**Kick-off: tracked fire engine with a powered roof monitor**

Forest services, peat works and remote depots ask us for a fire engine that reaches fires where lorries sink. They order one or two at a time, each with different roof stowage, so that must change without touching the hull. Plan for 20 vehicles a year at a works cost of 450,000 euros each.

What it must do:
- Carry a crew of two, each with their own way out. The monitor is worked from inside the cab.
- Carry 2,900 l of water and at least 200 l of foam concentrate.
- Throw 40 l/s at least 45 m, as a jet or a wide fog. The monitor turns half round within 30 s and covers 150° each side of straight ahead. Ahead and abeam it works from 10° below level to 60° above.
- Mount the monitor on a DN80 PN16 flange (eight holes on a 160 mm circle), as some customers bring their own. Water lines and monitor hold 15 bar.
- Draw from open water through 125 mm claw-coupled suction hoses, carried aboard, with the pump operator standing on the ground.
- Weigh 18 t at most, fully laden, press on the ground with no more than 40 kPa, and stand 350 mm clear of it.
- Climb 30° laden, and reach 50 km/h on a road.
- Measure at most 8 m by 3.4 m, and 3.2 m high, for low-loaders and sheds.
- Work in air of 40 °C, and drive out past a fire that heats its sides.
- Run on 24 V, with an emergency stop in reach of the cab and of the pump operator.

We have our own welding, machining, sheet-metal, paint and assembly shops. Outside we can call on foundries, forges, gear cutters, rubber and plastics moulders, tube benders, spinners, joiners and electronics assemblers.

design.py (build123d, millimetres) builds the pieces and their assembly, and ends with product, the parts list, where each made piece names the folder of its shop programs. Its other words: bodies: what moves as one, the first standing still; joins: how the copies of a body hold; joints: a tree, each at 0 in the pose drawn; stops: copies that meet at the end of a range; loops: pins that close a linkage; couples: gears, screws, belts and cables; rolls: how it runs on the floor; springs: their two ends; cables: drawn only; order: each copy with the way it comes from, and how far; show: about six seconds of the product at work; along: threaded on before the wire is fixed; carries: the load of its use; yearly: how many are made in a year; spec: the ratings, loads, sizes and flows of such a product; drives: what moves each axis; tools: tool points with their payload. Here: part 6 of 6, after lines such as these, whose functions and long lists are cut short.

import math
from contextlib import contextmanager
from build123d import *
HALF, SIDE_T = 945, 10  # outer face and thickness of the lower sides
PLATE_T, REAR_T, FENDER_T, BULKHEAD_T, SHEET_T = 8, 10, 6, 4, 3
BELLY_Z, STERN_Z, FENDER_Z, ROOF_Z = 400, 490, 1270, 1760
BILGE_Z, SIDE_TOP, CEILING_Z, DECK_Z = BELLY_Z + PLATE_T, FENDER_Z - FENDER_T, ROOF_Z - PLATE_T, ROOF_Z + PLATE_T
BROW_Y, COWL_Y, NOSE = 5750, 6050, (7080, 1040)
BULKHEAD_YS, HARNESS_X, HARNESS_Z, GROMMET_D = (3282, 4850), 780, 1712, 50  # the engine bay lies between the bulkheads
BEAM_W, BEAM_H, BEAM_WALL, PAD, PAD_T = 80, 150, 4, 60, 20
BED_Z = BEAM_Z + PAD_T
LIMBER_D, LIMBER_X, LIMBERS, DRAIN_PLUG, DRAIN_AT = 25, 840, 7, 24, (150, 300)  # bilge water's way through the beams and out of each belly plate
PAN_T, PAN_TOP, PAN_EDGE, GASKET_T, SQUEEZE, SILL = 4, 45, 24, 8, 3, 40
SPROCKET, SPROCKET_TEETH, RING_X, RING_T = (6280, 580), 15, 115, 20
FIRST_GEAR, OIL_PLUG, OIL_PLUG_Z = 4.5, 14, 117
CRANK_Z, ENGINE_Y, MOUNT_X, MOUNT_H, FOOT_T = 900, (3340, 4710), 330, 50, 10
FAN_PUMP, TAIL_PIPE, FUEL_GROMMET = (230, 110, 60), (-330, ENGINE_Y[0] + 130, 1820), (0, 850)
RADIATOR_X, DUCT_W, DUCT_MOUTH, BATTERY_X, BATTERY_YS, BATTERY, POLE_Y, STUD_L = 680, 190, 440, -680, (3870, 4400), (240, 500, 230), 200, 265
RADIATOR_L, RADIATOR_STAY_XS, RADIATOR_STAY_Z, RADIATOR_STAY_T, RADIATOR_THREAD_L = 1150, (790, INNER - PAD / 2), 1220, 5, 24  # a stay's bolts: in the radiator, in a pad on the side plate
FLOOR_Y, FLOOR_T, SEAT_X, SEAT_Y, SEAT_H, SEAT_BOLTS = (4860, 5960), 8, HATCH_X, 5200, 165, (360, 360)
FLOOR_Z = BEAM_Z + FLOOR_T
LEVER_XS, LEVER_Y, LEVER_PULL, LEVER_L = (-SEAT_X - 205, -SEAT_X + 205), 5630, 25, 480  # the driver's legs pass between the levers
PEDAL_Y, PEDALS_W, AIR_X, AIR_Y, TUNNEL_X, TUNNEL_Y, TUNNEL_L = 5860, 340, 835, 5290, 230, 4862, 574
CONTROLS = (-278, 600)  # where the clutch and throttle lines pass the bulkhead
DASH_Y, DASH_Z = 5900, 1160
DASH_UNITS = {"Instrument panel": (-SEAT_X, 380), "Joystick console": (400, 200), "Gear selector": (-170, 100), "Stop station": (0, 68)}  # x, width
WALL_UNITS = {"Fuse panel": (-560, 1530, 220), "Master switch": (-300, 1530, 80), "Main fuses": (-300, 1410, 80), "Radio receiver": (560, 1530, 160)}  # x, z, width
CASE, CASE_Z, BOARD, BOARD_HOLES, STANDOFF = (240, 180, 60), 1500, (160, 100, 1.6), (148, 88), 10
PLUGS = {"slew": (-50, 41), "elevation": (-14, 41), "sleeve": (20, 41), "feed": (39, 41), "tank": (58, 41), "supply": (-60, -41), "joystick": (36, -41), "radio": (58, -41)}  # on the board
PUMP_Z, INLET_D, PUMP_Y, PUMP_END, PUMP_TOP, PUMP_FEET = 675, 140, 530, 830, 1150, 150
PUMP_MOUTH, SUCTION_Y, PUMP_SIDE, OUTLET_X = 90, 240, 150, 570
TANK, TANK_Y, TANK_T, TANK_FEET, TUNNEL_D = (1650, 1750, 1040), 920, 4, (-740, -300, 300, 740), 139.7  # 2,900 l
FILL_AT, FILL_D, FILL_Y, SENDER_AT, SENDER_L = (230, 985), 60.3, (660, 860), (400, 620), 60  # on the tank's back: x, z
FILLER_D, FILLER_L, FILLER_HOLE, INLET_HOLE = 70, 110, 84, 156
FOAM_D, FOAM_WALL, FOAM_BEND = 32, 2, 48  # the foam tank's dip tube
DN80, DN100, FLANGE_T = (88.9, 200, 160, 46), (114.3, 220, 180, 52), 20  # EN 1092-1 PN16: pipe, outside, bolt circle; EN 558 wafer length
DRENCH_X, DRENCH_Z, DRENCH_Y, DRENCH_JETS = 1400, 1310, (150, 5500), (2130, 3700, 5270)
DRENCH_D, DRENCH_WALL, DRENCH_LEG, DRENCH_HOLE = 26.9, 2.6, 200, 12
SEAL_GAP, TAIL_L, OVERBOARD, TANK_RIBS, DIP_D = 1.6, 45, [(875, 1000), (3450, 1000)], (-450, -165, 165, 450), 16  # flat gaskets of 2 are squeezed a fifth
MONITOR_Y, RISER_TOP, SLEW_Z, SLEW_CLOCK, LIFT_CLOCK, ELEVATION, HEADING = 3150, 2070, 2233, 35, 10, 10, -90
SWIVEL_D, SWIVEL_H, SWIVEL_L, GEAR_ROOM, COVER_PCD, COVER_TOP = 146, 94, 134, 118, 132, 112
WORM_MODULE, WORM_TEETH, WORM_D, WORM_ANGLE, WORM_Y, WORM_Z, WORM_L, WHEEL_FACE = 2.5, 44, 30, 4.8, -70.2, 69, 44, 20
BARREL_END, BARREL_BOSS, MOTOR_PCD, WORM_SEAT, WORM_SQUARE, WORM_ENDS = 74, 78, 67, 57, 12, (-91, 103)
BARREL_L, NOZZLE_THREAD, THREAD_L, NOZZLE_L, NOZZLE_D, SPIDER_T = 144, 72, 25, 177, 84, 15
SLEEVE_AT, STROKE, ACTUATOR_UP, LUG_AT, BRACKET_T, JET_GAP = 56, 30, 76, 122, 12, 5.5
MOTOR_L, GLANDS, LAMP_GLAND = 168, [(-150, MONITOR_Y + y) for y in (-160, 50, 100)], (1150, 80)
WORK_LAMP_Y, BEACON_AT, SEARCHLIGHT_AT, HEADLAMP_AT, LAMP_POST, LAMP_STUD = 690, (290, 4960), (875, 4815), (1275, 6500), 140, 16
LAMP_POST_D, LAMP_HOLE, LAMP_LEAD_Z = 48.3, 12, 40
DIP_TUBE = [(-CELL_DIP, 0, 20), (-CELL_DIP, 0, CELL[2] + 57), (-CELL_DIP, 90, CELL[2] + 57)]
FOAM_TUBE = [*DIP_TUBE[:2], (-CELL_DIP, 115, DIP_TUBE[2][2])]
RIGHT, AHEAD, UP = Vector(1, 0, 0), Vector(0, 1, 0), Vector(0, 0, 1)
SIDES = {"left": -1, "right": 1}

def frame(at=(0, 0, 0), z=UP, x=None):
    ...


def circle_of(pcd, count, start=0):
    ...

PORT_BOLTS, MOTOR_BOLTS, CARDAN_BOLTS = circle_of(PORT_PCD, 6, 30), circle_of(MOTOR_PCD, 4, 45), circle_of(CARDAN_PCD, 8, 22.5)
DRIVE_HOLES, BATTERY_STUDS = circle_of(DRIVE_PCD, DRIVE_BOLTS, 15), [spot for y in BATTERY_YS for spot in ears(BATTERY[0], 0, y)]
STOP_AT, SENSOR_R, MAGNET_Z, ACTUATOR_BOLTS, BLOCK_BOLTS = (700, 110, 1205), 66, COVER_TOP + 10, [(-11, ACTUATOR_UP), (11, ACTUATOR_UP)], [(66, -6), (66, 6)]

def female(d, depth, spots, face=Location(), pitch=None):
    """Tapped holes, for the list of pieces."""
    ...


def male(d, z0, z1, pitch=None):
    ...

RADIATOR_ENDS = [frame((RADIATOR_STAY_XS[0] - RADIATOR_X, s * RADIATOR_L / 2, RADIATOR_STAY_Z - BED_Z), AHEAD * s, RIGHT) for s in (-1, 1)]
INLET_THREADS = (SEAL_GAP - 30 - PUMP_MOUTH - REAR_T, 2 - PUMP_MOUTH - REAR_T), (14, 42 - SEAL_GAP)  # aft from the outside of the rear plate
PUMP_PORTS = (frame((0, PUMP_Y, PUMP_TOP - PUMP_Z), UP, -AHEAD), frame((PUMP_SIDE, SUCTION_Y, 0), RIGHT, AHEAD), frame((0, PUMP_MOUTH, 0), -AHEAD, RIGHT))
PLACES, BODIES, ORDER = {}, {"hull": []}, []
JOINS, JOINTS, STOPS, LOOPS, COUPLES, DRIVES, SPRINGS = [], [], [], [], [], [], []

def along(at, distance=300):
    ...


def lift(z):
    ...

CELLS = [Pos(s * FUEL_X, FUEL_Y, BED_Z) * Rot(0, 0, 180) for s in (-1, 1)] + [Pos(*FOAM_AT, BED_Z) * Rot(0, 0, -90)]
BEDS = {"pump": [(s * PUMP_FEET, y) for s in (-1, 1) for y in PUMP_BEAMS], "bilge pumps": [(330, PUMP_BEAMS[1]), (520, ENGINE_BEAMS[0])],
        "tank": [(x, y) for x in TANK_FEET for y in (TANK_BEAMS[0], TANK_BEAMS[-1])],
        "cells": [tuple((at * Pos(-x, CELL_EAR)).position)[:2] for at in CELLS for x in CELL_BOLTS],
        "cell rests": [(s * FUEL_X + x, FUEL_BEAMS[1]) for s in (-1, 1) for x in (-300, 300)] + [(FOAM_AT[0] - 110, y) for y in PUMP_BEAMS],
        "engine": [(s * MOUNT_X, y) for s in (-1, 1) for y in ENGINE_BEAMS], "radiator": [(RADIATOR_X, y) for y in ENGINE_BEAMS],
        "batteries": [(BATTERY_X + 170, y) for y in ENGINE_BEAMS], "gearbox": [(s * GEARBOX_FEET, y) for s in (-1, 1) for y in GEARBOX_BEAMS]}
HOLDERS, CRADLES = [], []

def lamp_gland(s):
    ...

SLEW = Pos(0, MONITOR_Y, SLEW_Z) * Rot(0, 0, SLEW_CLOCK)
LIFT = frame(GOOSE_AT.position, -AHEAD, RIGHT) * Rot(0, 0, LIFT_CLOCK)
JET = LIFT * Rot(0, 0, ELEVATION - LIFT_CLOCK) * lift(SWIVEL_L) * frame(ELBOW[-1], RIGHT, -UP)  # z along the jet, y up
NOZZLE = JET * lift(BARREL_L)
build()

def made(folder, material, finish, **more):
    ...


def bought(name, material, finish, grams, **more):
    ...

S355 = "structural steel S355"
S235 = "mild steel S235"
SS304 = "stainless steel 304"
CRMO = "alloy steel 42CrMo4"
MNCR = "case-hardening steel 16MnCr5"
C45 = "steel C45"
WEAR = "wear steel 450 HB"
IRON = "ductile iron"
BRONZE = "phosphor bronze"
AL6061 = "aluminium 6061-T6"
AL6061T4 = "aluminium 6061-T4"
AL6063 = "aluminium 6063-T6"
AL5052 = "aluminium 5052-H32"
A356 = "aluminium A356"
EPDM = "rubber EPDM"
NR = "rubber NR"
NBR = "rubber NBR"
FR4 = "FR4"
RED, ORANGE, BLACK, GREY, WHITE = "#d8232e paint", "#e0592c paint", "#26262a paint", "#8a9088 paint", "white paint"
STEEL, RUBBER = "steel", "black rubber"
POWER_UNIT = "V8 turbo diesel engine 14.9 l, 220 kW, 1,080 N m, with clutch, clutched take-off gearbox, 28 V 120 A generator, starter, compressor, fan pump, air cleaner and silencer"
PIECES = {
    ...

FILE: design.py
    "Door stud": made("door_stud", S235, RED),
    "Door rest": made("door_rest", S355, RED),
    "Drip strip": made("drip_strip", S235, RED),
    "Arm housing": made("arm_housing", S355, RED),
    "Crank housing": made("crank_housing", S355, RED),
    "Arm bush": made("arm_bush", BRONZE, "bronze"),
    "Crank bush": made("crank_bush", BRONZE, "bronze"),
    "Housing saddle": made("housing_saddle", S355, RED),
    "Housing rib": made("housing_rib", S355, RED),
    "First keel plate": made("first_keel_plate", S355, RED),
    "Second keel plate": made("second_keel_plate", S355, RED),
    "Third keel plate": made("third_keel_plate", S355, RED),
    "Fourth keel plate": made("fourth_keel_plate", S355, RED),
    "Fifth keel plate": made("fifth_keel_plate", S355, RED),
    "Sixth keel plate": made("sixth_keel_plate", S355, RED),
    "Seventh keel plate": made("seventh_keel_plate", S355, RED),
    "Idler saddle": made("idler_saddle", S355, RED),
    "Bar anchor": made("bar_anchor", S355, RED),
    "Torsion bar": made("torsion_bar", CRMO, BLACK),
    "Arm shaft": made("arm_shaft", CRMO, BLACK),
    "Crank shaft": made("crank_shaft", CRMO, BLACK),
    "Swing arm": made("swing_arm", S355, BLACK),
    "Idler crank": made("idler_crank", S355, BLACK),
    "Bar cap": made("bar_cap", S235, BLACK),
    "Stub axle": made("stub_axle", S355, BLACK),
    "Idler axle": made("idler_axle", CRMO, BLACK),
    "Wheel hub": made("wheel_hub", AL6061, BLACK),
    "Idler hub": made("idler_hub", S355, BLACK),
    "Bearing cartridge": made("bearing_cartridge", S355, BLACK),
    "Hub cap": made("hub_cap", AL6061, BLACK),
    "Wheel disc": made("wheel_disc", AL5052, BLACK),
    "Wheel rim": made("wheel_rim", AL5052, BLACK),
    "Wear ring": made("wear_ring", S355, BLACK),
    "Tyre": made("tyre", NR, RUBBER),
    "Idler disc": made("idler_disc", S355, BLACK),
    "Idler rim": made("idler_rim", S355, BLACK),
    "Hull peg": made("hull_peg", S355, RED),
    "Tensioner peg": made("tensioner_peg", CRMO, RED),
    "Arm peg": made("arm_peg", CRMO, BLACK),
    "Bump stop": made("bump_stop", S355, RED),
    "Drive cover": made("drive_cover", S355, BLACK),
    "Ring gear": made("ring_gear", CRMO, BLACK),
    "Sun shaft": made("sun_shaft", MNCR, STEEL),
    "Planet gear": made("planet_gear", MNCR, STEEL),
    "Planet pin": made("planet_pin", MNCR, STEEL),
    "Planet carrier": made("planet_carrier", CRMO, STEEL),
    "Carrier cheek": made("carrier_cheek", S355, STEEL),
    "Cone spacer": made("cone_spacer", C45, STEEL),
    "Drive housing": made("drive_housing", IRON, BLACK),
    "Seal sleeve": made("seal_sleeve", C45, "nickel"),
    "Sprocket hub": made("sprocket_hub", S355, BLACK),
    "Sprocket drum": made("sprocket_drum", S355, BLACK),
    "Sprocket ring": made("sprocket_ring", WEAR, BLACK),
    "Sprocket end plate": made("sprocket_end_plate", S355, BLACK),
    "Track": bought("wide steel track chain for MT-LB carriers, assembled, 124 links, pitch 111, 540 wide", "manganese steel", "#5c4c3c paint", 980000),
    "Wheel bearing cup": bought("wheel bearing with taper rollers, 60 x 110 x 23.75", "bearing steel 100Cr6", STEEL, 290),
    "Wheel bearing cone": bought("wheel bearing with taper rollers, 60 x 110 x 23.75", "bearing steel 100Cr6", STEEL, 590),
    "Drive bearing cup": bought("taper roller bearing 30220, 100 x 180 x 37", "bearing steel 100Cr6", STEEL, 1200),
    "Drive bearing cone": bought("taper roller bearing 30220, 100 x 180 x 37", "bearing steel 100Cr6", STEEL, 2500),
    "Sun bearing outer ring": bought("ball bearing 6209, 45 x 85 x 19", "bearing steel 100Cr6", STEEL, 270),
    "Sun bearing inner ring": bought("ball bearing 6209, 45 x 85 x 19", "bearing steel 100Cr6", STEEL, 140),
    "Planet bearing": bought("pair of needle roller bearings NK 50/25 and NK 50/35, 50 x 62 x 60", "bearing steel 100Cr6", STEEL, 380),
    "Planet washer": bought("hardened thrust washer AS 5070, 50 x 70 x 1", "spring steel", STEEL, 14),
    "Arm washer": bought("hardened thrust washer LS 7095, 70 x 95 x 5.25", "bearing steel 100Cr6", STEEL, 130),
    "Crank washer": bought("hardened thrust washer LS 80105, 80 x 105 x 5.75", "bearing steel 100Cr6", STEEL, 160),
    "Arm seal": bought("rotary shaft seal 70 x 85 x 8, type AS, nbr", "rubber", RUBBER, 30),
    "Crank seal": bought("rotary shaft seal 80 x 95 x 8, type AS, nbr", "rubber", RUBBER, 35),
    "Hub seal": bought("rotary shaft seal 80 x 110 x 10, type AS, nbr", "rubber", RUBBER, 85),
    "Drive seal": bought("rotary shaft seal 150 x 180 x 15, type AS, nbr", "rubber", RUBBER, 240),
    "Sun seal": bought("rotary shaft seal 45 x 62 x 8, type A, nbr", "rubber", RUBBER, 25),
    "Oil plug": bought("taper screw plug DIN906 M14x1.5, steel, hexagon socket 7", "steel", "zinc steel", 10, threads=male(OIL_PLUG, 0, -10, 1.5)),
    "Drain plug": bought("taper screw plug DIN906 M24x1.5, steel, hexagon socket 12", "steel", "zinc steel", 32, threads=male(DRAIN_PLUG, 0, -12, 1.5)),
    "Grease nipple": bought("straight cone-head grease nipple with an M6 thread", "steel", "zinc steel", 3, threads=male(6, 0, -5.5)),
    "Axle nut": bought("bearing lock nut KM11, M55 x 2, with locking insert", "steel", STEEL, 160, threads=female(55, 11, [(0, 0)], Pos(0, 0, 11), 2)),
    "Damper body": bought("telescopic hydraulic damper, 420 to 540 between eyes of 35", "steel", BLACK, 3100),
    "Damper rod": bought("telescopic hydraulic damper, 420 to 540 between eyes of 35", "steel", "chrome", 1900),
    "Tensioner sleeve": bought("self-locking screw strut M30 with lock nut, eyes of 35", "steel", BLACK, 2300),
    "Tensioner screw": bought("self-locking screw strut M30 with lock nut, eyes of 35", "steel", "zinc steel", 1700),
    "Engine": bought(POWER_UNIT, "cast iron", "#55595c paint", 1230000),
    "Air cleaner": bought(POWER_UNIT, "steel", BLACK, 14000),
    "Silencer": bought(POWER_UNIT, "steel", "grey steel", 18000),
    "Tail elbow": bought("exhaust elbow 90 with band clamp", "stainless steel", "grey steel", 2600),
    "Engine output": bought(POWER_UNIT, "steel", STEEL, 3000, threads=female(10, 16, CARDAN_BOLTS)),
    "Take-off output": bought(POWER_UNIT, "steel", STEEL, 3000, threads=female(10, 16, CARDAN_BOLTS)),
    "Engine mount": bought("rubber mount 90 x 50, M12 stud and M12 socket", "rubber", RUBBER, 700, threads=male(12, 0, -18) + female(12, 20, [(0, 0)], Pos(0, 0, MOUNT_H))),
    "Gearbox": bought("six-speed air-shifted gearbox and planetary steering unit with spring-applied band brakes, 220 kW", "aluminium and steel", "#7d8285 paint", 420000),
    "Gearbox input": bought("six-speed air-shifted gearbox and planetary steering unit with spring-applied band brakes, 220 kW", "steel", STEEL, 24000, threads=female(10, 16, CARDAN_BOLTS)),
    "Gearbox output": bought("six-speed air-shifted gearbox and planetary steering unit with spring-applied band brakes, 220 kW", "steel", STEEL, 68000),
    "Gear coupling": bought("double-jointed gear coupling 125 x 275 with splined hubs and drop-out spacer, 2,500 N m, 3 mm of offset", "steel", BLACK, 9500),
    "Propeller shaft": bought("cardan shaft, DIN 120 flanges, 1,280 long, 2,400 N m", "steel", BLACK, 19000),
    "Pump shaft": bought("cardan shaft, DIN 120 flanges, 2,510 long, tube 114 x 3, 900 N m", "steel", BLACK, 30000),
    "Radiator": bought("radiator pack 1,150 x 800 with outlet duct, two guarded hydraulic fans of 5 kW, their oil tank and thermostat valve", "aluminium", "#3a3d40 paint", 120000, threads=[hole for end in RADIATOR_ENDS for hole in female(12, RADIATOR_THREAD_L, [(0, 0)], end)]),
    "Radiator stay": made("radiator_stay", S235, BLACK),
    "Battery": bought("sealed lead starter battery 12 V 190 Ah with pole boots", "lead and plastic", "black plastic", 48000),
    "Battery fuse": bought("battery terminal clamp with 500 A 32 V slow fuse and cover", "brass and plastic", "red plastic", 260),
    "Battery frame": made("battery_frame", S235, BLACK),
    "Battery tray": made("battery_tray", S235, BLACK, threads=female(8, FOOT_T, BATTERY_STUDS, lift(FOOT_T))),
    "Battery clamp": made("battery_clamp", S235, BLACK),
    "Cab floor": made("cab_floor", S235, GREY),
    "Shaft guard": made("shaft_guard", S235, GREY),
    "Dash": made("dash", S235, GREY),
    "Lever foot": made("lever_foot", S355, GREY),
    "Steering lever": made("steering_lever", S355, GREY),
    "Lever grip": bought("rubber handle grip 22 x 110", "rubber", RUBBER, 60),
    "Seat": bought("vehicle seat with pedestal", "steel and foam", "black plastic", 18000),
    "Pedal unit": bought("floor pedal unit: clutch, brake and throttle", "steel", BLACK, 6000),
    "Air reservoir": bought("air brake reservoir 15 l, 10 bar, with feet", "steel", BLACK, 9000),
    "Instrument panel": bought("24 V instrument and switch panel: speed, revolutions, oil, coolant, air, levels, pump pressure", "steel", BLACK, 3500),
    "Joystick console": bought("24 V monitor joystick console with pattern and valve switches", "plastic", "black plastic", 1500),
    "Gear selector": bought("24 V gear selector, six speeds and reverse, with parking brake control", "plastic", "black plastic", 1400),
    "Stop station": bought("emergency stop station 68 x 68, 40 mm head, 2 NC, with mounting plate", "plastic", "yellow plastic", 200),
    "Fuse panel": bought("24 V fuse and relay panel, 16 ways, with 60 A stop contactor", "plastic", "black plastic", 1800),
    "Master switch": bought("battery master switch 24 V 500 A", "plastic", "red plastic", 600),
    "Main fuses": bought("covered holder with two bolt-down fuses, 150 A 32 V", "plastic", "black plastic", 300),
    "Radio receiver": bought("radio remote control receiver 24 V, CAN", "plastic", "grey plastic", 900),
    "Driver base": made("driver_base", AL5052, "aluminium"),
    "Driver cover": made("driver_cover", AL5052, "aluminium"),
    "Driver board": made("driver_board", FR4, "green"),
    "Standoff": bought("hexagon standoff M3 x 10, male and female", "brass", "brass", 2, threads=male(3, 0, -3) + female(3, 7, [(0, 0)], Pos(0, 0, STANDOFF))),
    "Grommet": bought("rubber grommet for a 50 hole in 4 sheet", "rubber", RUBBER, 20),
    "Lamp grommet": bought("epdm grommet 5 for a 12 hole in 4 to 6 plate", "rubber", RUBBER, 3),
    "Filler grommet": bought("nbr grommet 70 for an 84 hole in 8 plate", "rubber", RUBBER, 45),
    "Inlet grommet": bought("EPDM grommet 140 for a 156 hole in 10 plate", "rubber", RUBBER, 100),
    "Cable gland": bought("brass cable gland M16 x 1.5, cable 5 to 9 mm, IP68", "brass", "nickel", 24, threads=male(16, 0, -6, 1.5)),
    "Tank shell": made("tank_shell", SS304, STEEL),
    "Manhole shell": made("manhole_shell", SS304, STEEL),
    "Sump shell": made("sump_shell", SS304, STEEL),
    "Sump trough": made("sump_trough", SS304, STEEL),
    "Sump end": made("sump_end", SS304, STEEL),
    "Tank front": made("tank_front", SS304, STEEL),
    "Tank back": made("tank_back", SS304, STEEL),
    "Tank baffle": made("tank_baffle", SS304, STEEL),
    "Tank rib": made("tank_rib", SS304, STEEL),
    "Shaft tunnel": made("shaft_tunnel", SS304, STEEL),
    "Tank outlet": made("tank_outlet", SS304, STEEL),
    "Suction leg": made("suction_leg", SS304, STEEL),
    "Fill stub": made("fill_stub", SS304, STEEL),
    "Sender boss": made("sender_boss", SS304, STEEL),
    "Level sender": bought("hydrostatic level sender 24 V, 0.25 bar, M12 with sealing ring", "stainless steel", STEEL, 120, threads=male(12, 0, -FOOT_T)),
    "Tank foot": made("tank_foot", SS304, STEEL),
    "Cradle pad": made("cradle_pad", EPDM, RUBBER),
    "Manhole tower": made("manhole_tower", SS304, STEEL),
    "Manhole ring": made("manhole_ring", SS304, STEEL),
    "Manhole gasket": made("manhole_gasket", EPDM, RUBBER),
    "Manhole lid": made("manhole_lid", SS304, RED),
    "Vent pipe": made("vent_pipe", SS304, RED),
    "Vent cowl": bought("tank vent cowl DN150 with lever band clamp", "aluminium", RED, 1300),
    "Cell shell": made("cell_shell", SS304, STEEL),
    "Cell bottom": made("cell_bottom", SS304, STEEL),
    "Cell top": made("cell_top", SS304, STEEL),
    "Foam cell top": made("foam_cell_top", SS304, STEEL),
    "Cell web": made("cell_web", SS304, STEEL),
    "Cell strap": made("cell_strap", SS304, STEEL),
    "Dip tube": made("dip_tube", SS304, STEEL),
    "Foam dip tube": made("foam_dip_tube", SS304, STEEL),
    "Filler neck": made("filler_neck", SS304, STEEL, threads=male(60, 22, 40, 2)),
    "Filler pipe": made("filler_pipe", SS304, STEEL, threads=female(60, 18, [(0, 0)], lift(22), 2) + male(60, FILLER_L - 18, FILLER_L, 2)),
    "Filler cap": bought("vented filler cap M60 x 2", "aluminium", BLACK, 150, threads=female(60, 16, [(0, 0)], pitch=2)),
    "Filler hatch": bought("flush weld-in deck port 130 with sealed screw lid", "mild steel S235", RED, 1100),
    "Fire pump": bought("centrifugal fire pump 40 l/s at 10 bar, with primer, foam mixer, manifold, tank fill valve, two 65 hand line valves and two 24 V drench valves", "aluminium", "aluminium", 78000, threads=female(16, 28, circle_of(DN80[2], 8, 22.5), PUMP_PORTS[0]) + female(16, 28, circle_of(DN100[2], 8, 22.5), PUMP_PORTS[1]) + female(INLET_D - 4, 30, [(0, 0)], PUMP_PORTS[2], 3)),
    "Pump rotor": bought("centrifugal fire pump 40 l/s at 10 bar, with primer, foam mixer, manifold, tank fill valve, two 65 hand line valves and two 24 V drench valves", "stainless steel", STEEL, 12000, threads=female(10, 16, CARDAN_BOLTS)),
    "Monitor valve": bought("wafer butterfly valve DN80 PN16, EPDM liner, 24 V 40 W actuator", "ductile iron", "blue paint", 6500),
    "Tank valve": bought("wafer butterfly valve DN100 PN16, EPDM liner, 24 V 40 W actuator", "ductile iron", "blue paint", 8000),
    "Feed coupling": bought("pipe grip coupling clamp 88.9, EPDM, 16 bar", "stainless steel", STEEL, 1500),
    "Suction coupling": bought("pipe grip coupling clamp 114.3, EPDM, 16 bar", "stainless steel", STEEL, 1900),
    "Feed flange": made("feed_flange", SS304, RED),
    "Suction flange": made("suction_flange", SS304, STEEL),
    "Flange gasket": made("flange_gasket", EPDM, RUBBER),
    "Feed pipe": made("feed_pipe", SS304, RED),
    "Riser": made("riser", SS304, RED),
    "Riser gusset": made("riser_gusset", S355, RED),
    "Riser hanger": made("riser_hanger", S355, RED),
    "Suction pipe": made("suction_pipe", SS304, STEEL),
    "Inlet pipe": made("inlet_pipe", SS304, STEEL, threads=male(INLET_D - 4, *INLET_THREADS[0], 3) + male(INLET_D - 4, *INLET_THREADS[1], 3)),
    "Inlet gasket": made("inlet_gasket", EPDM, RUBBER),
    "Inlet cap": bought("suction claw coupling 125 with strainer and blank cap, M136 x 3 socket", "aluminium", "aluminium", 2900, threads=female(INLET_D - 4, 32, [(0, 0)], Pos(0, 0, 32), 3)),
    "Drench pipe": made("drench_pipe", SS304, RED),
    "Drench elbow": made("drench_elbow", SS304, RED),
    "Drench nozzle": made("drench_nozzle", SS304, STEEL),
    "Hose tail": made("hose_tail", SS304, STEEL),
    "Drench foot": made("drench_foot", SS304, RED),
    "Drench plug": made("drench_plug", SS304, RED),
    "Bilge pump": bought("submersible bilge pump 24 V 120 W with strainer, level switch and bracket", "plastic", "blue plastic", 2200),
    "Monitor stand": made("monitor_stand", SS304, RED),
    "Stand flange": made("stand_flange", SS304, RED),
    "Swivel housing": made("swivel_housing", A356, RED),
    "Swivel cover": made("swivel_cover", AL6061, RED),
    "Stop block": made("stop_block", S355, RED),
    "Stop pin": {"bought": "ISO2338 10x30", "material": "stainless steel A2"},
    "Swivel spigot": made("swivel_spigot", SS304, STEEL),
    "Worm wheel": made("worm_wheel", BRONZE, "bronze"),
    "Worm": made("worm", CRMO, "nickel"),
    "Worm cap": made("worm_cap", AL6061, RED),
    "Monitor neck": made("monitor_neck", A356, RED),
    "Gooseneck": made("gooseneck", A356, RED),
    "Upper elbow": made("upper_elbow", A356, RED),
    "Barrel": made("barrel", AL6061, RED, threads=male(NOZZLE_THREAD, BARREL_L + 4, BARREL_L + THREAD_L, 2)),
    "Nozzle body": made("nozzle_body", AL6061, "aluminium", threads=female(NOZZLE_THREAD, THREAD_L - 4, [(0, 0)], Pos(0, 0, THREAD_L), 2)),
    "Baffle spider": made("baffle_spider", SS304, STEEL),
    "Baffle stem": made("baffle_stem", SS304, STEEL),
    "Baffle": made("baffle", SS304, STEEL),
    "Pattern sleeve": made("pattern_sleeve", AL6061, RED),
    "Nozzle bumper": made("nozzle_bumper", EPDM, RUBBER),
    "Actuator bracket": made("actuator_bracket", AL5052, RED),
    "Sleeve lug": made("sleeve_lug", AL5052, RED),
    "Sleeve actuator": bought("sealed lead screw linear actuator 24 V 1.8 A, 2,500 N, 4 mm/s, stroke 30, with end switches", "aluminium", RED, 950, threads=female(5, 10, [(-11, 0), (11, 0)], frame(z=-UP, x=RIGHT))),
    "Actuator rod": bought("sealed lead screw linear actuator 24 V 1.8 A, 2,500 N, 4 mm/s, stroke 30, with end switches", "stainless steel", STEEL, 80, threads=female(6, 14, [(0, 0)])),
    "Gear motor": bought("sealed planetary gear motor 56 mm, 24 V 4.5 A, 60 rpm, 10 N m, Hall encoder, square socket", "steel", RED, 1900),
    "Gear motor output": bought("sealed planetary gear motor 56 mm, 24 V 4.5 A, 60 rpm, 10 N m, Hall encoder, square socket", "steel", STEEL, 60),
    "Swivel bearing outer ring": bought("sealed ball bearing 61916-2RS, 80 x 110 x 16, 20.4 kN static", "bearing steel", STEEL, 220),
    "Swivel bearing inner ring": bought("sealed ball bearing 61916-2RS, 80 x 110 x 16, 20.4 kN static", "bearing steel", STEEL, 180),
    "Worm bearing outer ring": bought("sealed ball bearing 6004-2RS, 20 x 42 x 12", "bearing steel", STEEL, 48),
    "Worm bearing inner ring": bought("sealed ball bearing 6004-2RS, 20 x 42 x 12", "bearing steel", STEEL, 21),
    "Worm seal": bought("rotary shaft seal 15 x 26 x 7, type A, nbr", "rubber", RUBBER, 5),
    "Dirt seal": bought("axial shaft seal RB 85 x 105 x 5.5, nbr", "rubber", RUBBER, 22),

    "Wheel key": bought("parallel key DIN 6885 A 10 x 8 x 22", "steel", STEEL, 12),
    "Home sensor": bought("sealed Hall switch 5 V, flat case", "plastic", "black plastic", 8),
    "Home magnet": {"bought": "MAGNET 6x3"},
    "Rail post": made("rail_post", S235, RED),
    "Post socket": made("post_socket", S235, RED),
    "Side rail": made("side_rail", S235, RED),
    "Rear rail": made("rear_rail", S235, RED),
    "Box gable": made("box_gable", S235, RED),
    "Box wall": made("box_wall", S235, RED),
    "Box lid": made("box_lid", S235, RED),
    "Lid lug": made("lid_lug", S235, RED),
    "Lid knuckle": made("lid_knuckle", S235, RED),
    "Hose saddle": made("hose_saddle", S235, RED),
    "Hose tray": made("hose_tray", S235, RED),
    "Suction hose": bought("fire suction hose 125 x 2.5 m with claw couplings", "rubber", "#33363a rubber", 16000),
    "Hose coupling": bought("fire suction hose 125 x 2.5 m with claw couplings", "aluminium", "aluminium", 1700),
    "Divider": bought("fire hose collecting breeching 125 to 2 x 80", "aluminium", RED, 6500),
    "Divider coupling": bought("fire hose collecting breeching 125 to 2 x 80", "aluminium", "aluminium", 600),
    "Cage base": made("cage_base", AL5052, WHITE),
    "Cage hoop": made("cage_hoop", AL6061T4, WHITE),
    "Cage bar": made("cage_bar", AL5052, WHITE),
    "Cage hood": made("cage_hood", AL5052, WHITE),
    "Portable pump engine": bought("portable petrol fire pump 800 l/min", "aluminium and steel", "#5a5d63 paint", 42000),
    "Portable pump casing": bought("portable petrol fire pump 800 l/min", "aluminium", "aluminium", 9000),
    "Portable pump tank": bought("portable petrol fire pump 800 l/min", "steel", RED, 3000),
    "Work lamp": bought("work lamp 110, 24 V 55 W", "steel", BLACK, 700, threads=male(12, 0, -LAMP_STUD)),
    "Work lamp lens": bought("work lamp 110, 24 V 55 W", "glass", "#e8e8f0 plastic", 150),
    "Headlamp": bought("headlamp 150, 24 V 70 W", "steel", "#44474b paint", 1500, threads=male(12, 0, -LAMP_STUD)),
    "Headlamp lens": bought("headlamp 150, 24 V 70 W", "glass", "#e8e8f0 plastic", 300),
    "Beacon": bought("blue flashing beacon 180, 24 V 30 W", "plastic", "#2038b0 plastic", 1400, threads=male(12, 0, -LAMP_STUD)),
    "Lamp post": made("lamp_post", S235, RED),
    "Lamp guard": made("lamp_guard", S355, RED),
    "Ladder stile": made("ladder_stile", AL6063, "aluminium"),
    "Ladder rung": made("ladder_rung", AL6063, "aluminium"),
    "Stowage bar": made("stowage_bar", S235, RED),
    "Ladder clamp": made("ladder_clamp", AL5052, "aluminium"),
    "Ladder stop": made("ladder_stop", SS304, STEEL),
    "Tool holder": made("tool_holder", S235, BLACK),
    "Pike pole": bought("firefighter's pike pole 2 m", "steel", RED, 5000),
    "Crowbar": bought("fire crowbar 32 x 1,400", "steel", "grey steel", 8000),
    "Pin clip": bought("external circlip DIN 471 16 x 1", "spring steel", "blackened steel", 1, flexible=True),
    "Arm clip": bought("external circlip DIN 471 70 x 2.5", "spring steel", "blackened steel", 22, flexible=True),
    "Crank clip": bought("external circlip DIN 471 80 x 2.5", "spring steel", "blackened steel", 27, flexible=True),
    "Planet clip": bought("external circlip DIN 471 40 x 1.75", "spring steel", "blackened steel", 6, flexible=True),
    "Spigot clip": bought("narrow snap ring clip for shafts, SW 80 x 2", "spring steel", "blackened steel", 13, flexible=True),
    "Nut M16": {"bought": "ISO7040 M16"},
    "Nut M12": {"bought": "ISO4035 M12"},
    "Nut M8": {"bought": "ISO7040 M8"},
    "Wing nut M8": {"bought": "DIN315 M8"},
    "Wing screw M8x20": bought("wing screw M8 x 20, DIN 316, zinc steel", "steel", "zinc steel", 27, threads=male(8, 0, -20)),
    "Battery stud": {"bought": f"ROD M8x{STUD_L}"},
    "Stud M8x35": {"bought": "ROD M8x35"},
    "Stud M8x105": {"bought": "ROD M8x105"},
    "Stud M8x195": {"bought": "ROD M8x195"},
    "Peg washer": bought("extra large washer ISO 7094 M12, 44 x 4", "steel", "zinc steel", 43),
    "Latch washer": bought("large washer ISO 7093 M8, 24 x 2", "steel", "zinc steel", 6),
    "Wave washer": bought("wave spring washer 17 x 30 x 0.4, free height 3, 150 N at 1.5", "stainless spring steel 301", STEEL, 1.5),
    "Bolt M6x10": {"bought": "ISO4017 M6x10"},
    "Bolt M8x12": {"bought": "ISO4017 M8x12"},
    "Bolt M8x16": {"bought": "ISO4017 M8x16"},
    "Bolt M8x20": {"bought": "ISO4017 M8x20"},
    "Bolt M8x35": {"bought": "ISO4017 M8x35"},
    "Bolt M8x55": {"bought": "ISO4017 M8x55"},
    "Bolt M10x25": {"bought": "ISO4017 M10x25", "material": "steel 10.9"},
    "Bolt M10x40": {"bought": "ISO4017 M10x40"},
    "Bolt M10x120": {"bought": "ISO4017 M10x120"},
    "Bolt M12x20": {"bought": "ISO4017 M12x20"},
    "Bolt M12x25": {"bought": "ISO4017 M12x25"},
    "Bolt M12x40": {"bought": "ISO4017 M12x40"},
    "Bolt M12x140": {"bought": "ISO4017 M12x140", "material": "steel 10.9"},
    "Bolt M16x40": {"bought": "ISO4017 M16x40"},
    "Bolt M16x65": {"bought": "ISO4017 M16x65"},
    "Bolt M16x90": {"bought": "ISO4017 M16x90"},
    "O-ring 57x3": {"bought": "ORING 57x3", "material": NBR},
    "O-ring 68x4": {"bought": "ORING 68x4", "material": EPDM},
    "O-ring 69x3": {"bought": "ORING 69x3", "material": EPDM},
    "O-ring 71x3": {"bought": "ORING 71x3", "material": EPDM},
    "O-ring 79x3": {"bought": "ORING 79x3", "material": EPDM},
    "Screw M3x6": {"bought": "ISO4762 M3x6", "material": "stainless steel A2"},
    "Screw M4x10": {"bought": "ISO4762 M4x10", "material": "stainless steel A2"},
    "Screw M4x12": {"bought": "ISO4762 M4x12", "material": "stainless steel A2"},
    "Screw M5x16": {"bought": "ISO4762 M5x16", "material": "stainless steel A2"},
    "Screw M5x20": {"bought": "ISO4762 M5x20", "material": "stainless steel A2"},
    "Screw M6x12": {"bought": "ISO4762 M6x12", "material": "stainless steel A2"},
    "Screw M6x25": {"bought": "ISO4762 M6x25", "material": "stainless steel A2"},
    "Screw M6x30": {"bought": "ISO4762 M6x30", "material": "stainless steel A2"},
    "Screw M10x35": {"bought": "ISO4762 M10x35", "material": "stainless steel A2"},
    "Screw M10x50": {"bought": "ISO4762 M10x50", "material": "stainless steel A2"},
}


def cable(d, *points, finish=RUBBER):
    """Straights and bends through these corners; a name among them is the body that carries those after it."""
    body, line, through = "hull", [], []
    for point in points:
        if isinstance(point, str):
            body = point
        else:
            line.append((body, Vector(point.position if isinstance(point, Location) else point)))
    for k, ((near, a), (far, b)) in enumerate(zip(line, line[1:])):
        way, first, last = (b - a).normalized(), k == 0, k == len(line) - 2
        ease = min(3.4 * d if near == far else (b - a).length, (b - a).length * (0.95 if first or last else 0.45))
        through += [[near, a + way * (0 if first else ease), way], [far, b - way * (0 if last else ease), way]]
    return {"d": d, "finish": finish, "through": through}


WALL_Y, PLUG_Y, LANE_Y = (BULKHEAD_YS[1] + out for out in (22, SHEET_T + STANDOFF + BOARD[2], 52))
GEARBOX_BACK, DUCT_X = SPROCKET[0] - 190, RADIATOR_X - DUCT_W
SLOTS = [(0, 0), *circle_of(27, 8)]  # in a grommet
POLES = [(BATTERY_X, y + end, BED_Z + FOOT_T + BATTERY[2] + 20) for y in BATTERY_YS for end in (-POLE_Y, POLE_Y)]
BILGE_PUMPS = [(x, y - 95) for x, y in BEDS["bilge pumps"]]


def above(point, z):
    return [(*point[:2], z), point]


def plug(name):
    x, y = PLUGS[name]
    return [(-x, PLUG_Y, CASE_Z + y), (-x, LANE_Y, CASE_Z + y)]


def fuse(way, side=1):
    """One of the fuse panel's outlets, on its top or its bottom."""
    x, z, width = WALL_UNITS["Fuse panel"]
    return (x - width / 2 + 20 * way, WALL_Y, z + 75 * side)


def aft(s, slot, y, *start):
    """From the cab's wall through a grommet, and along the roof's edge as far as y."""
    x, z = s * HARNESS_X + SLOTS[slot][0], HARNESS_Z + SLOTS[slot][1]
    return [*start, (start[-1][0], LANE_Y, z), (x, LANE_Y, z), (x, y, z)]


def drop(s, slot, start, *ends):
    """Aft, across, and straight up or down to the first of the ends."""
    run = aft(s, slot, ends[0][1], *start)
    return [*run, *above(ends[0], run[-1][2]), *ends[1:]]


def forward(s, lane, y, *start):
    """From the cab's wall along the shelf over a track as far as y."""
    x, z = s * (HALF + 55), FENDER_Z + 15 + 9 * lane
    return [*start, (*start[-1][:2], z), (x, WALL_Y, z), (x, y, z)]


def to_dash(s, lane, name, high, *start, aside=0):
    run = forward(s, lane, DASH_Y - 30, *start)
    return [*run, *above((DASH_UNITS[name][0] + aside, DASH_Y - 30, DASH_Z + high / 2), run[-1][2])]


def power_cables():
    x, z, width = WALL_UNITS["Master switch"]
    terminal, starter = lambda s: (x + 20 * s, WALL_Y, z + width / 2), (-325, ENGINE_Y[0] + 960, CRANK_Z - 30)
    fuses_z, generator = WALL_UNITS["Main fuses"][1], (-365, ENGINE_Y[0] + 610, CRANK_Z - 20)
    return [cable(12, *aft(-1, 0, POLES[3][1], terminal(1)), *above((*POLES[3][:2], POLES[3][2] + 30), 950), finish="red rubber"),
            cable(12, *above(POLES[2], 900)[::-1], *above(POLES[1], 900)),
            cable(12, (BATTERY_X + 9, POLES[0][1], 829), (-0.75 * MOUNT_X - 12, POLES[0][1], 829)),  # engine earth
            cable(12, *aft(-1, 1, starter[1], terminal(-1)), (-520, *starter[1:]), starter, finish="red rubber"),
            *[cable(12, *above((*terminal(s)[:2], fuses_z + 30), z - width / 2), finish="red rubber") for s in (-1, 1)],  # each side of the switch to its main fuse
            cable(10, *aft(-1, 4, generator[1], (x + width / 2, WALL_Y, fuses_z), (x + 110, WALL_Y, fuses_z)), (-560, *generator[1:]), generator, finish="red rubber"),
            cable(10, (x - width / 2, WALL_Y, fuses_z), *above((x - 95, WALL_Y, z), fuses_z), (fuse(11)[0], WALL_Y, z), finish="red rubber"),
            cable(10, *aft(-1, 5, POLES[0][1], fuse(1)), *above(POLES[0], 950)),
            cable(8, fuse(10, -1), (fuse(10)[0], LANE_Y, 1380), *above(plug("supply")[1], 1380), plug("supply")[0])]


def monitor_cables():
    glands = [drop(-1, slot, plug(name), (*spot, z)) for slot, name, spot, z in zip((6, 7, 8), ("slew", "elevation", "sleeve"), GLANDS, (2100, 2050, 2000))]
    socket = lambda at, end, out=0: at * Pos(end * (BARREL_END + MOTOR_L + 10 + out), WORM_Y, WORM_Z)
    home = lambda at, end: [at * Pos(*p) for p in ((-SENSOR_R, -7, COVER_TOP + 4), (-SENSOR_R, -45, COVER_TOP + 4), (-SENSOR_R, WORM_Y, COVER_TOP + 12),
                                                    *above((end * (BARREL_END + MOTOR_L - 9), WORM_Y, WORM_Z + 27.5), COVER_TOP + 12))]
    return [cable(7, *glands[0], lift(-90) * socket(SLEW, -1, 28), socket(SLEW, -1, 28), socket(SLEW, -1), finish="red rubber"),
            cable(7, *glands[1], (-110, 3540, 2170), "slew", (10, 3520, 2420), lift(-80) * socket(LIFT, 1, 28), socket(LIFT, 1, 28), socket(LIFT, 1), finish="red rubber"),  # the bow is slack for the slew
            cable(6, *glands[2], (-130, 3590, 2220), "slew", LIFT * Pos(0, 40, -190), LIFT * Pos(0, 100, -20), "elevation", JET * Pos(90, ACTUATOR_UP, 0),
                  NOZZLE * Pos(90, ACTUATOR_UP, 15), NOZZLE * Pos(58, ACTUATOR_UP, 15), finish="red rubber"),
            cable(3, *home(SLEW, -1)), cable(3, "slew", *home(LIFT, 1))]


def hull_cables():
    (radio_x, radio_z, _), (shift_x, _) = WALL_UNITS["Radio receiver"], DASH_UNITS["Gear selector"]
    radio, sender = lambda s: (radio_x + 30 * s, WALL_Y, radio_z - 60), lambda out: (SENDER_AT[0], TANK_Y - FOOT_T - SENDER_L - out, SENDER_AT[1])
    runs = [cable(6, *drop(1, 1, plug("feed"), (190, PUMP_Y, PUMP_TOP + DN80[3] / 2 + 50))),
            cable(6, *drop(1, 2, plug("tank"), (PUMP_SIDE + DN100[3] / 2, SUCTION_Y, PUMP_Z + DN100[1] / 2 + 150))),
            cable(7, *drop(1, 3, [fuse(5)], (*BILGE_PUMPS[0], BED_Z + 40))),
            cable(7, *drop(1, 5, [fuse(8)], (BILGE_PUMPS[1][0], ENGINE_Y[0] + 40, BED_Z + 120), *above((*BILGE_PUMPS[1], BED_Z + 40), BED_Z + 120))),
            cable(5, *drop(1, 6, [fuse(9)], sender(50), sender(0))),
            cable(6, *drop(1, 4, [fuse(6)], (150, PUMP_END - 70, PUMP_Z), (80, PUMP_END - 70, PUMP_Z))),  # primer, drench valves, pressure sender
            cable(8, *drop(-1, 2, [fuse(2)], (0, ENGINE_Y[0] + 1140, CRANK_Z + 330), (0, ENGINE_Y[0] + 900, CRANK_Z + 330))),  # senders, stop solenoid, take-off clutch
            cable(6, *drop(1, 0, [fuse(3)], (STOP_AT[0], STOP_AT[1] - 28, STOP_AT[2] + 34))),
            cable(5, *aft(-1, 3, WORK_LAMP_Y, fuse(4)), (-300, WORK_LAMP_Y, ROOF_Z - 23), *above((0, WORK_LAMP_Y, DECK_Z - LAMP_STUD), ROOF_Z - 23)),
            cable(5, *drop(1, 8, [fuse(7)], (*SEARCHLIGHT_AT, ROOF_Z - LAMP_STUD))),
            cable(5, fuse(10), (fuse(10)[0], BEACON_AT[1], 1680), *above((*BEACON_AT, ROOF_Z + REAR_T - LAMP_STUD), 1680)),
            cable(8, *to_dash(-1, 1, "Instrument panel", 180, fuse(3, -1))), cable(6, *to_dash(-1, 3, "Stop station", 68, fuse(1, -1))),
            cable(6, *to_dash(-1, 2, "Gear selector", 80, fuse(2, -1))), cable(8, (shift_x, DASH_Y - 30, DASH_Z - 40), (shift_x, DASH_Y - 30, CRANK_Z), (shift_x, GEARBOX_BACK, CRANK_Z)),
            cable(6, *to_dash(1, 1, "Joystick console", 80, *plug("joystick"))), cable(6, *to_dash(1, 2, "Joystick console", 80, fuse(6, -1), aside=-40)),  # CAN; 24 V
            cable(6, *plug("radio"), (plug("radio")[0][0], LANE_Y, 1365), *above(radio(-1), 1365)), cable(6, *above(fuse(9, -1), 1345)[::-1], *above(radio(1), 1345))]
    for s in SIDES.values():
        x, y = s * HEADLAMP_AT[0], HEADLAMP_AT[1]
        runs += [cable(5, *forward(s, 0, BROW_Y, fuse(4 + (s > 0), -1)), lamp_gland(s) * lift(-80), lamp_gland(s) * lift(60), (x, y - 150, FENDER_Z + LAMP_LEAD_Z),
                       *above((x, y, FENDER_Z + LAMP_POST + PAD_T - LAMP_STUD), FENDER_Z + LAMP_LEAD_Z))]
    return runs


def hoses_and_controls():
    """Hoses are drawn up to their tails, without the length that is pushed on and clamped"""
    dip = lambda at, on, line=DIP_TUBE: [at * Pos(*line[-1]) * Pos(0, y) for y in (0, on)]
    air_z, eye_z, low, steering = FLOOR_Z + 105, FLOOR_Z + PAN_TOP + 80, CONTROLS[1] - 8, lambda s: above((450 * s, SPROCKET[0], SPROCKET[1] + 150), 800)
    pedal = lambda x, y, end: [(PEDALS_W / 2 - SEAT_X, y, low), (x, y, low), (x, end, low)]
    fan_pump = Vector(0, ENGINE_Y[0], CRANK_Z) + Vector(FAN_PUMP)
    runs = [cable(FOAM_D, *dip(CELLS[2], 105, FOAM_TUBE), (-350, 300, 1400), (-350, 300, PUMP_Z), (-80, 300, PUMP_Z)),  # foam to the pump's mixer
            cable(20, (380, 605, 595), (450, 605, 595), (450, 605, 880), (450, *OVERBOARD[0]), (HALF - TAIL_L, *OVERBOARD[0])),  # bilge water from the pump bay
            cable(20, (570, 3655, 595), (700, 3655, 595), *above((700, *OVERBOARD[1]), 595), (HALF - TAIL_L, *OVERBOARD[1])),  # and from the engine bay
            cable(20, (-80, 760, PUMP_Z), (-280, 760, PUMP_Z), (-280, *OVERBOARD[0]), (TAIL_L - HALF, *OVERBOARD[0])),  # the primer's exhaust
            cable(20, (-120, *OVERBOARD[1]), (TAIL_L - HALF, *OVERBOARD[1])),  # the engine's breather
            cable(FILL_D, *[(FILL_AT[0], y, FILL_AT[1]) for y in FILL_Y]),  # pump to tank
            *[cable(25, *[fan_pump + Vector(x, y, z) for x, y in ((0, 0), (330, 0), (330, 100))]) for z in (-22, 22)],  # oil to the fans and back
            cable(45, (250, 4370, 1190), (250, 4600, 1190), (DUCT_X, 4600, 1190)), cable(45, (210, 3590, CRANK_Z), (DUCT_X, 3590, CRANK_Z)),  # coolant
            cable(8, *drop(1, 7, [(AIR_X, AIR_Y - 240, air_z + 90)], (330, 4730, CRANK_Z), (330, 4300, CRANK_Z), (210, 4300, CRANK_Z))),  # compressed air
            cable(8, *[(s * x, y, z) for s in (-1, 1) for x, y, z in [(AIR_X, AIR_Y - 310, air_z), (AIR_X, 4885, air_z), (AIR_X, 4885, 1100)][::-s]]),
            cable(8, (-AIR_X, AIR_Y + 310, air_z), (-AIR_X, 5830, air_z), (-760, 5830, low), (-PEDALS_W / 2 - SEAT_X, 5830, low)),  # air to the brake pedal, and on to the gearbox
            cable(8, (-400, PEDAL_Y + 60, low), (-400, 6000, low), (-250, 6000, 660), (-250, GEARBOX_BACK, 660)),
            cable(8, *pedal(CONTROLS[0] + 8, 5835, 4620), (CONTROLS[0] + 8, 4620, CRANK_Z), (-166.5, 4620, CRANK_Z)),  # clutch
            cable(6, *pedal(CONTROLS[0] - 6, 5815, 4760), (CONTROLS[0] - 6, 4760, 1270), (-40, 4560, 1270), (-40, ENGINE_Y[0] + 900, 1270))]  # throttle
    for (side, s), cell, x in zip(SIDES.items(), CELLS, LEVER_XS):
        down, z = dip(cell, 140)[1].position, FUEL_GROMMET[1]
        runs += [cable(DIP_D, *dip(cell, 140), (down.X, down.Y, z), (9 * s, down.Y, z), (9 * s, ENGINE_Y[0] + 5, z), (160 * s, ENGINE_Y[0] + 5, z),
                       (160 * s, ENGINE_Y[0] + 170, z)),  # fuel passes the firewall below the exhaust; feed and return in one line
                 cable(20, (290 * s, PUMP_Y, 985), (370 * s, PUMP_Y, 985), (370 * s, 885, 1100), (880 * s, 885, DRENCH_Z), (1050 * s, 700, DRENCH_Z),
                       (1050 * s, DRENCH_Y[0], DRENCH_Z), ((DRENCH_X - DRENCH_LEG - TAIL_L) * s, DRENCH_Y[0], DRENCH_Z)),  # drench valve to drench pipe
                 cable(8, f"{side} lever", (x, LEVER_Y + 20, eye_z), "hull", (x, LEVER_Y + 90, eye_z), (x, 6030, eye_z),
                       (450 * s, 6030, eye_z), *steering(s))]  # push-pull cable to a steering set, whose spring returns the lever
    return runs


# Supply rails
#   24 V, 500 A: two 12 V 190 Ah batteries in series, through the terminal fuse and the master switch to the starter.
#   24 V, 2 x 150 A main fuses, 35 mm2: the 28 V 120 A generator on the batteries' side of the master switch, the fuse panel on its other side.
#   24 V, fused ways, two cores each: bilge pumps 2 x 7.5 A, lamps 4 x 5 A, beacon 3 A, radio 2 A, joystick console 2 A, instruments and senders 5 A,
#   gear selector 5 A, primer and drench valves 20 A.
#   24 V, 15 A, behind the stop contactor and through a 16 A plug: the driver board, which cuts itself off above 34 V. Its bridges feed the slew and elevation motors
#   (4.5 A each; the worms are their brakes), the sleeve actuator (1.8 A) and both valves (1.7 A each).
#   5 V, 1 A, from the board: encoders and home switches, in the motors' seven-core cables. 3.3 V, 1 A: controller, and CAN to joystick and radio.
#   To find its zero an axis creeps until it meets its home switch; if the motor's current shows that it met a stop block first, it turns back.
#   Until both axes have their zeros, the monitor valve stays shut. Past 135 degrees to either side the jet is held level or higher, and the slew waits until it is.
#   Either stop button opens the contactor, releases the take-off clutch and drops the engine's stop solenoid.
product = {
    "name": "Tracked fire engine with a powered roof monitor",
    "yearly": 20,
    "cables": power_cables() + monitor_cables() + hull_cables() + hoses_and_controls(),
    "pieces": PIECES,
    "bodies": BODIES,
    "joins": JOINS,  # studs and bolts without a lock nut take locking compound, wing nuts and wing screws none; decks, covers, hub caps, the final drive's faces and the riser's slot take sealant
    "joints": JOINTS,
    "stops": STOPS,
    "loops": LOOPS,
    "couples": COUPLES,
    "drives": DRIVES,
    "springs": SPRINGS,
    "tools": [{"on": "Nozzle body-1", "at": (NOZZLE * lift(NOZZLE_L)).position, "payload_kg": 2}],  # the water in barrel and nozzle
    "rolls": {"along": AHEAD, "wheels": [["left sprocket", "Sprocket ring-2"], ["right sprocket", "Sprocket ring-4"]]},  # the sprockets are raised, and roll on the tracks
    "carries": [{"on": CRADLES, "newtons": 28500}],  # 2,900 l of water
    "order": ORDER,
    "spec": {"size": [7200, 3050, 2800], "grams": 11_700_000,  # estimated: 15,500 kg gross, less water, foam, fuel and crew
             "volts": 24, "mates": [["Feed flange-1", "PCD 160"]],
             "loads": [{"on": "Nozzle body-1", "newtons": 1600, "way": along(NOZZLE, -1), "at": NOZZLE.position}, {"in": "Riser-1", "bar": 15}, {"in": "Gooseneck-1", "bar": 15}],
             "flows": [{"of": "water", "bar": 10, "in": [0, MONITOR_Y, RISER_TOP + 30], "out": (NOZZLE * Pos(27, 0, NOZZLE_L - 3)).position, "bore": 5}]},
    "show": [{"move": {"roll": 1500, "slew": 90}, "seconds": 2}, {"move": {"elevation": 55, "sleeve": STROKE, "pump": 720}, "seconds": 1},
             {"move": {"slew": 200, "elevation": 5, "pump": 1800}, "seconds": 1.5}, {"move": {"slew": 0, "elevation": 0, "sleeve": 0, "pump": 2880}, "seconds": 1.5}],
}
